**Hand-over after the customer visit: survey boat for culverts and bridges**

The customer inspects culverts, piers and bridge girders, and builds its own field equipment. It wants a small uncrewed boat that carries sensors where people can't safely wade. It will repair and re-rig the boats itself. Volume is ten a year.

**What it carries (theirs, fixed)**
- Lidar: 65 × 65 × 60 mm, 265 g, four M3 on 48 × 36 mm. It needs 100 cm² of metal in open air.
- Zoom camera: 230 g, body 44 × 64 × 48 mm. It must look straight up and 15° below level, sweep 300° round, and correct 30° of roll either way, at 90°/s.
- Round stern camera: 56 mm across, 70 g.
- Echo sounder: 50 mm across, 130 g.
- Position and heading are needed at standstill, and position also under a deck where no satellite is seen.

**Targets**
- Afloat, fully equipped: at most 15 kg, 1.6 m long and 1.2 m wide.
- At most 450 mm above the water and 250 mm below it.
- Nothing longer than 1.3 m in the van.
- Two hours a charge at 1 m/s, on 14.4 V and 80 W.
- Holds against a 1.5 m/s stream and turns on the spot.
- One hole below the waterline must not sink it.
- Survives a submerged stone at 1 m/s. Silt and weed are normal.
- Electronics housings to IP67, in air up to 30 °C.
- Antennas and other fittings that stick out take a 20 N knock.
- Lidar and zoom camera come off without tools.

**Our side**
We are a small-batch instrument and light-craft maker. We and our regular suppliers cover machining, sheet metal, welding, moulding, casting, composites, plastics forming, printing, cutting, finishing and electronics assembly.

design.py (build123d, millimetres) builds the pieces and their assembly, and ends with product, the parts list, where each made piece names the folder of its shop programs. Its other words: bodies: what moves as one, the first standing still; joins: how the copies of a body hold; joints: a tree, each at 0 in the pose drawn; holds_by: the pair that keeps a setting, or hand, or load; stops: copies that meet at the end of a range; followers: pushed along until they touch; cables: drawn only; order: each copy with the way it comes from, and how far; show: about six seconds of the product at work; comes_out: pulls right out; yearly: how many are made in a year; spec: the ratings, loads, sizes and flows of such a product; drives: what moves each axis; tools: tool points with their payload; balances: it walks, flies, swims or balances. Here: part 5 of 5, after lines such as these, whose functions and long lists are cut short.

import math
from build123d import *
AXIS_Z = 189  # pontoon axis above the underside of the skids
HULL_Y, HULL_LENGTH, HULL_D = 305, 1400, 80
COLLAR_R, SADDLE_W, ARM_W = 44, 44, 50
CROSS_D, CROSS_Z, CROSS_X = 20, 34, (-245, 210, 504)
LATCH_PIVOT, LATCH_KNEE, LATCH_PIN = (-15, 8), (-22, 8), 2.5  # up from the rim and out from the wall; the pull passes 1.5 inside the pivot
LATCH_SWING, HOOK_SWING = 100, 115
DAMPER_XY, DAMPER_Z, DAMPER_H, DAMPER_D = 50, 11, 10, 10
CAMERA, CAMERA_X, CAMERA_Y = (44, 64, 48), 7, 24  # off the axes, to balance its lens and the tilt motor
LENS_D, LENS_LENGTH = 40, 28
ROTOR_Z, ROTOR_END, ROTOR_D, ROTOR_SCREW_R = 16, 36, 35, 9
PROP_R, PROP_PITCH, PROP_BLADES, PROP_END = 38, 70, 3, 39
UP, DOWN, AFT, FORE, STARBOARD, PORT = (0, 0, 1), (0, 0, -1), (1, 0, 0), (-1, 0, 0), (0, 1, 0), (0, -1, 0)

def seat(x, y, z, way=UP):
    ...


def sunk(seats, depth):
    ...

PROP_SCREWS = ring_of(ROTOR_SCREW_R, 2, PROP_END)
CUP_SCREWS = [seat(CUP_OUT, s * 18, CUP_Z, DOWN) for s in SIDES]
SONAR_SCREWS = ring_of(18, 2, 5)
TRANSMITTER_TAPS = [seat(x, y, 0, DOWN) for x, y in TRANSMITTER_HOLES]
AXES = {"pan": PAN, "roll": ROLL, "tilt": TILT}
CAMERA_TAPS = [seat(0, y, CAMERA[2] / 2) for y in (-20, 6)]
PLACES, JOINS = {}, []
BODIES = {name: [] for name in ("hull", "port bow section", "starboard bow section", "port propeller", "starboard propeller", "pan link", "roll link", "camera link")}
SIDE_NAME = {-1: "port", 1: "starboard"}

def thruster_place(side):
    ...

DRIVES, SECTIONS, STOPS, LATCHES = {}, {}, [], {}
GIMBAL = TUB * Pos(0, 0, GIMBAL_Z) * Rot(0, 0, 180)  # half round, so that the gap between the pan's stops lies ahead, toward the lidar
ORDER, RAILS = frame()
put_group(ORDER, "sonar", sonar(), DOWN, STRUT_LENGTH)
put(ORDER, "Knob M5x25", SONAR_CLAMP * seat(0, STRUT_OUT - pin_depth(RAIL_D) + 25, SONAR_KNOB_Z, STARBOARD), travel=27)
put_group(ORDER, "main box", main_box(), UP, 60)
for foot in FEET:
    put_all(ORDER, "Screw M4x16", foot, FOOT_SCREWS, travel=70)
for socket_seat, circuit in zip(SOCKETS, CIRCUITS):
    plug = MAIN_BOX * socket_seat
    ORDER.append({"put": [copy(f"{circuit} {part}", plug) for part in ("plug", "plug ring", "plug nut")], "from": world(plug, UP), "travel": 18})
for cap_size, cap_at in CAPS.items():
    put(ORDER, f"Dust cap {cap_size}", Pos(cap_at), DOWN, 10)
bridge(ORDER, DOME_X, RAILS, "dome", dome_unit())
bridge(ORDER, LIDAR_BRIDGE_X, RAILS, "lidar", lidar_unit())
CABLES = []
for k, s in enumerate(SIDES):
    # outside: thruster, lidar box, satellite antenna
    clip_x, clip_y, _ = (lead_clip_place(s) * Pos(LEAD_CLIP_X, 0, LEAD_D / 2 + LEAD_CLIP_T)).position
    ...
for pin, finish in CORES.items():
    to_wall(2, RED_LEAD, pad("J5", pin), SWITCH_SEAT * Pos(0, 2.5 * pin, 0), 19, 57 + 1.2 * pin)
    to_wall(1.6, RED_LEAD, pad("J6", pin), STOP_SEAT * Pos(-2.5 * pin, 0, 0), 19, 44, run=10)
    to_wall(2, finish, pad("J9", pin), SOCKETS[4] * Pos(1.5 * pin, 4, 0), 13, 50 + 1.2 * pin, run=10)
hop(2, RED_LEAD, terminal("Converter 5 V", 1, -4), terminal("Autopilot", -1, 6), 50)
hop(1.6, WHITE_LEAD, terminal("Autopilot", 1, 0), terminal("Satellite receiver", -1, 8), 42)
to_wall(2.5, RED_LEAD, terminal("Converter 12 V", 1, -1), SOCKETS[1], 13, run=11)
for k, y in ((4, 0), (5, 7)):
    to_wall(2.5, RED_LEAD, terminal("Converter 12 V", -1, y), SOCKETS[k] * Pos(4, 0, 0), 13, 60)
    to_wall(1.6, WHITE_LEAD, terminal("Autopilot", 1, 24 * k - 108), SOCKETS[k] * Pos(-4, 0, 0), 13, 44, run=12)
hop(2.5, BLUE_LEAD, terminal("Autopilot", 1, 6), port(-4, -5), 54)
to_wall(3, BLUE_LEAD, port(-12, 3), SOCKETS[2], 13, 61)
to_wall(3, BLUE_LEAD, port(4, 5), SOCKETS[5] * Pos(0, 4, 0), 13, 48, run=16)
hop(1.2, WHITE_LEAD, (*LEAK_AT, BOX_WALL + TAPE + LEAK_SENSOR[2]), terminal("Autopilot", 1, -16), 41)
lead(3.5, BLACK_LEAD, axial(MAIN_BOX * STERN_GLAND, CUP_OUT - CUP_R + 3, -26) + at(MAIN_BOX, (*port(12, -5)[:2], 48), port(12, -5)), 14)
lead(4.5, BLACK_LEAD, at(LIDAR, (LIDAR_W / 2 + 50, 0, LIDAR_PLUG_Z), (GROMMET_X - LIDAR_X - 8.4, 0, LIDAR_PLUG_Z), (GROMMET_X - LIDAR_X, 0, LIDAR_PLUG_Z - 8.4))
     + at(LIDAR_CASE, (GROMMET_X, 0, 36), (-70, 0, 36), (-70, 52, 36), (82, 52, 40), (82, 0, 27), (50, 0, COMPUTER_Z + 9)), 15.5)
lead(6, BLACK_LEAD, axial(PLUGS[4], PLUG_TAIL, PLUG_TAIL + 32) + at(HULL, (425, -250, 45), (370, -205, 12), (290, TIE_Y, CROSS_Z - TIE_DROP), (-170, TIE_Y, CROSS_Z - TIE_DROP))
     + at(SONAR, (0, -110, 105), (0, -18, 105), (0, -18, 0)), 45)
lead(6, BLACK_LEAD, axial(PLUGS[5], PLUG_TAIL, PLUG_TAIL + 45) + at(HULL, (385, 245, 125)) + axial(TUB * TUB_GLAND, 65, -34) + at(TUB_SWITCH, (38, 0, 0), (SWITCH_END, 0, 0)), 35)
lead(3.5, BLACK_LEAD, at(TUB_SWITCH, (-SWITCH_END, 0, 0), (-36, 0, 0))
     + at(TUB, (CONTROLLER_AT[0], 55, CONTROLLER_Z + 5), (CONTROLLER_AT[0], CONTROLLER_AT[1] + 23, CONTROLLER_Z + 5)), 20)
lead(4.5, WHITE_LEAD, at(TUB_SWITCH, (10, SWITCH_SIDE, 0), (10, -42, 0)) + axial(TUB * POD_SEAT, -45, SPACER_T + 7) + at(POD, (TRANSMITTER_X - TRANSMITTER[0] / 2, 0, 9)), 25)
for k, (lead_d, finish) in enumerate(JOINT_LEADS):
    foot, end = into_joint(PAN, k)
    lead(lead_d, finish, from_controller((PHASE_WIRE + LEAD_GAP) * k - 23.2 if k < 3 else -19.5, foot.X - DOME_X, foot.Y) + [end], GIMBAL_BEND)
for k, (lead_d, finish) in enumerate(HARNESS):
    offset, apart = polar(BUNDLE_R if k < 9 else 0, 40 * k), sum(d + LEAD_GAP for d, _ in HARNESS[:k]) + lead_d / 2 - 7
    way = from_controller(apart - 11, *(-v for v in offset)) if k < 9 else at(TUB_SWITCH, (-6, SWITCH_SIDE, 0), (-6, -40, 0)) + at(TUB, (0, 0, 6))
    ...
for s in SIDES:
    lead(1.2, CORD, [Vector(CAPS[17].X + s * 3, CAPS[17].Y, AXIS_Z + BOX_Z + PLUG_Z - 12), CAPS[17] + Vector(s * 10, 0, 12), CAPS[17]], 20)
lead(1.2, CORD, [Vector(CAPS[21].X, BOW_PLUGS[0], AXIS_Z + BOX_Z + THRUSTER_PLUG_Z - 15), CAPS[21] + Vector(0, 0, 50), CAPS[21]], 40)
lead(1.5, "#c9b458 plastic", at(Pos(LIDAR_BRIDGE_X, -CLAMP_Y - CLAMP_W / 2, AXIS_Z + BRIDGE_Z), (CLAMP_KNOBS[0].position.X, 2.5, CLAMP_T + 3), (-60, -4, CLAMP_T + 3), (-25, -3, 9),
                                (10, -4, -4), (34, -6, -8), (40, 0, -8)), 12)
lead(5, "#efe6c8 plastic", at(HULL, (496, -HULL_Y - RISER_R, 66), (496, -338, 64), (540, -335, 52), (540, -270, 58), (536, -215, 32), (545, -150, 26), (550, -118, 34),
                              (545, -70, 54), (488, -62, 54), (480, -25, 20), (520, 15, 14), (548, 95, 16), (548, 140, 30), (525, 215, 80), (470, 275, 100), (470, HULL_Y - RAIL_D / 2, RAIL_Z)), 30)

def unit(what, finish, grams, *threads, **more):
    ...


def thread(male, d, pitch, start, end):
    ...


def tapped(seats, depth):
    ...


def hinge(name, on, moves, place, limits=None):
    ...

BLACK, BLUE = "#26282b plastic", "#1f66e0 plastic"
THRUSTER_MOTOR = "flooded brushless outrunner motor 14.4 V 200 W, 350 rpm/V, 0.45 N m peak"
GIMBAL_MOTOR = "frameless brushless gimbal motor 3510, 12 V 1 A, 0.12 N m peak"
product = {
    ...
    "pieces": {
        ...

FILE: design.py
        "Thermal pad": unit("self-adhesive soft silicone thermal pad 140 x 64 x 1.5, 2 W/mK", "grey rubber", 27, material="silicone"),
        "Heat sink": unit("flanged aluminium heat sink 124 x 66 x 24, black anodised, 2.3 K/W", "#2b2d31 anodised", 92, material="aluminium 6063-T6"),
        "Tray fins": unit("folded-fin aluminium heat sink 170 x 130 x 34, 0.3 strip at 10 pitch, black anodised", "#2b2d31 anodised", 83, material="aluminium 3003-H14"),
        "Ethernet switch": unit("four-port Ethernet switch module with supply terminals, 5 to 12 V 0.5 W", "green plastic", 8),
        "Battery pack": unit("lithium-ion battery pack 4S2P 14.4 V 7 Ah 20 A, with a protection board that reads its thermistor, and a second thermistor on a lead", BLUE, 420),
        "Speed controller": unit("reversible brushless speed controller 14.4 V 30 A, with current limit and stall cut-off", "#1f4f9e paint", 25),
        "Converter 12 V": unit("buck-boost DC-DC converter 12 V 5 A", "aluminium", 22),
        "Converter 5 V": unit("DC-DC converter 5 V 3 A", "aluminium", 15),
        "Autopilot": unit("autopilot with inertial sensors, compass, Ethernet and two battery inputs, 5 V 2 W", "#d0d2d6 plastic", 40),
        "Satellite receiver": unit("two-antenna GNSS heading receiver, 5 V 1 W", "dark grey paint", 30),
        "Telemetry radio": unit("telemetry radio, 5 V 1 W", BLACK, 20),
        "Control receiver": unit("radio-control receiver, 5 V 0.5 W", BLACK, 10),
        "Leak sensor": unit("leak sensor probe, 5 V", "#c0281e plastic", 2),
        "Stern camera": unit("waterproof wide-angle Ethernet dome camera, 5 V 1 W", BLACK, 70, *tapped([seat(0, s.position.Y, 0, DOWN) for s in CUP_SCREWS], 6)),
        "Echo sounder": unit("echo sounder 115 kHz, 12 V 1 W", BLACK, 130, *tapped(sunk(SONAR_SCREWS, 5), 7)),
        "Camera": unit("zoom inspection camera with Ethernet and inertial sensor, 12 V 4 W", "#8d93a0 paint", 230, *tapped(CAMERA_TAPS, 7)),
        "Gimbal controller": unit("three-axis gimbal controller board, 12 V 1.5 A a motor", "green plastic", 16),
        "Video transmitter": unit("digital video transmitter with Ethernet input, 12 V 3 W", "aluminium", 35, *tapped(TRANSMITTER_TAPS, 7)),
        "Desiccant": unit("silica gel sachet 30 g", "white plastic", 30),
        "Damper": unit("rubber vibration mount 10 x 10, M3", "black rubber", 2, thread(True, 3, 0.5, 0, -5), thread(False, 3, 0.5, DAMPER_H, DAMPER_H - 5)),
        "Thruster stator": unit(THRUSTER_MOTOR, "copper", 42),
        "Thruster rotor": unit(THRUSTER_MOTOR, "stainless steel", 62, *tapped(sunk(PROP_SCREWS, PROP_END - ROTOR_END), 3.9)),
        "Gimbal stator": unit(GIMBAL_MOTOR, "copper", 36),
        "Gimbal rotor": unit(GIMBAL_MOTOR, "steel", 14),
        "Encoder magnet": unit("encoder ring magnet 15.5 x 12 x 2.5", "nickel", 1.5),
        "Encoder board": unit("magnetic encoder board, 14 bits, 3.3 V", "green plastic", 3),
    },
    "bodies": BODIES,
    "joins": JOINS,
    "joints": [
        *[{"name": f"{name} length", "type": "slide", "on": "hull", "moves": f"{name} bow section", "at": (0, side * HULL_Y, AXIS_Z), "axis": FORE,
           "range": [0, SADDLE_W - CROSS_X[0]], "comes_out": True, "holds_by": SECTIONS[side]} for side, name in SIDE_NAME.items()],
        *[hinge(f"{name} thruster", "hull", f"{name} propeller", thruster_place(side)) for side, name in SIDE_NAME.items()],
        # The gimbal's ranges end on its hard stops; the controller keeps a few degrees off them
        *[hinge(name, on, moves, GIMBAL * AXES[name], [stop["at"] for stop in STOPS if stop["joint"] == name])
          for name, on, moves in (("pan", "hull", "pan link"), ("roll", "pan link", "roll link"), ("tilt", "roll link", "camera link"))],
        # A latch's lever lifts its hook out of the lid's keeper; shut, it lies past centre, and the gasket holds it there
        *[{**hinge(f"{name} lever", "hull", f"{name} lever", place * seat(0, *LATCH_PIVOT, FORE), [0, LATCH_SWING]), "holds_by": catch}
          for name, (place, catch) in LATCHES.items()],
        *[hinge(f"{name} hook", f"{name} lever", f"{name} hook", place * seat(0, *LATCH_KNEE, FORE), [-HOOK_SWING, 0]) for name, (place, _) in LATCHES.items()],
    ],
    "followers": [{"joint": f"{name} hook", "between": catch, "toward": 1} for name, (_, catch) in LATCHES.items()],
    "stops": STOPS,
    "drives": [
        *[{"joint": f"{name} thruster", "by": DRIVES[f"{name} propeller"], "rated": 0.32, "peak": 0.45, "speed": 3500 * 6} for name in SIDE_NAME.values()],
        *[{"joint": joint, "by": DRIVES[link], "rated": 0.08, "peak": 0.12, "speed": 90} for joint, link in (("pan", "pan link"), ("roll", "roll link"), ("tilt", "camera link"))],
    ],
    "tools": [{"on": "Camera-1", "at": tuple((GIMBAL * Pos(CAMERA_X - CAMERA[0] / 2 - LENS_LENGTH, CAMERA_Y, 0)).position), "payload_kg": 0}],
    "balances": True,
    "cables": CABLES,
    "order": ORDER,
    "show": [
        {"move": {"port thruster": 1080, "starboard thruster": -1080, "tilt": 45}, "seconds": 1.5, "steady": True},
        {"move": {"port thruster": 2160, "starboard thruster": -2160, "pan": 120, "tilt": 90, "roll": 20}, "seconds": 1.5},
        {"move": {"port thruster": 1080, "starboard thruster": -3240, "pan": -120, "tilt": 20, "roll": -20}, "seconds": 2},
        {"move": {"port thruster": 2160, "starboard thruster": -4320, "pan": 0, "tilt": 0, "roll": 0}, "seconds": 1.5},
    ],
    "spec": {"grams": 12500, "size": [HULL_LENGTH, None, None], "volts": 14.4, "watts": 80, "ip": 67, "run_hours": 2},
}
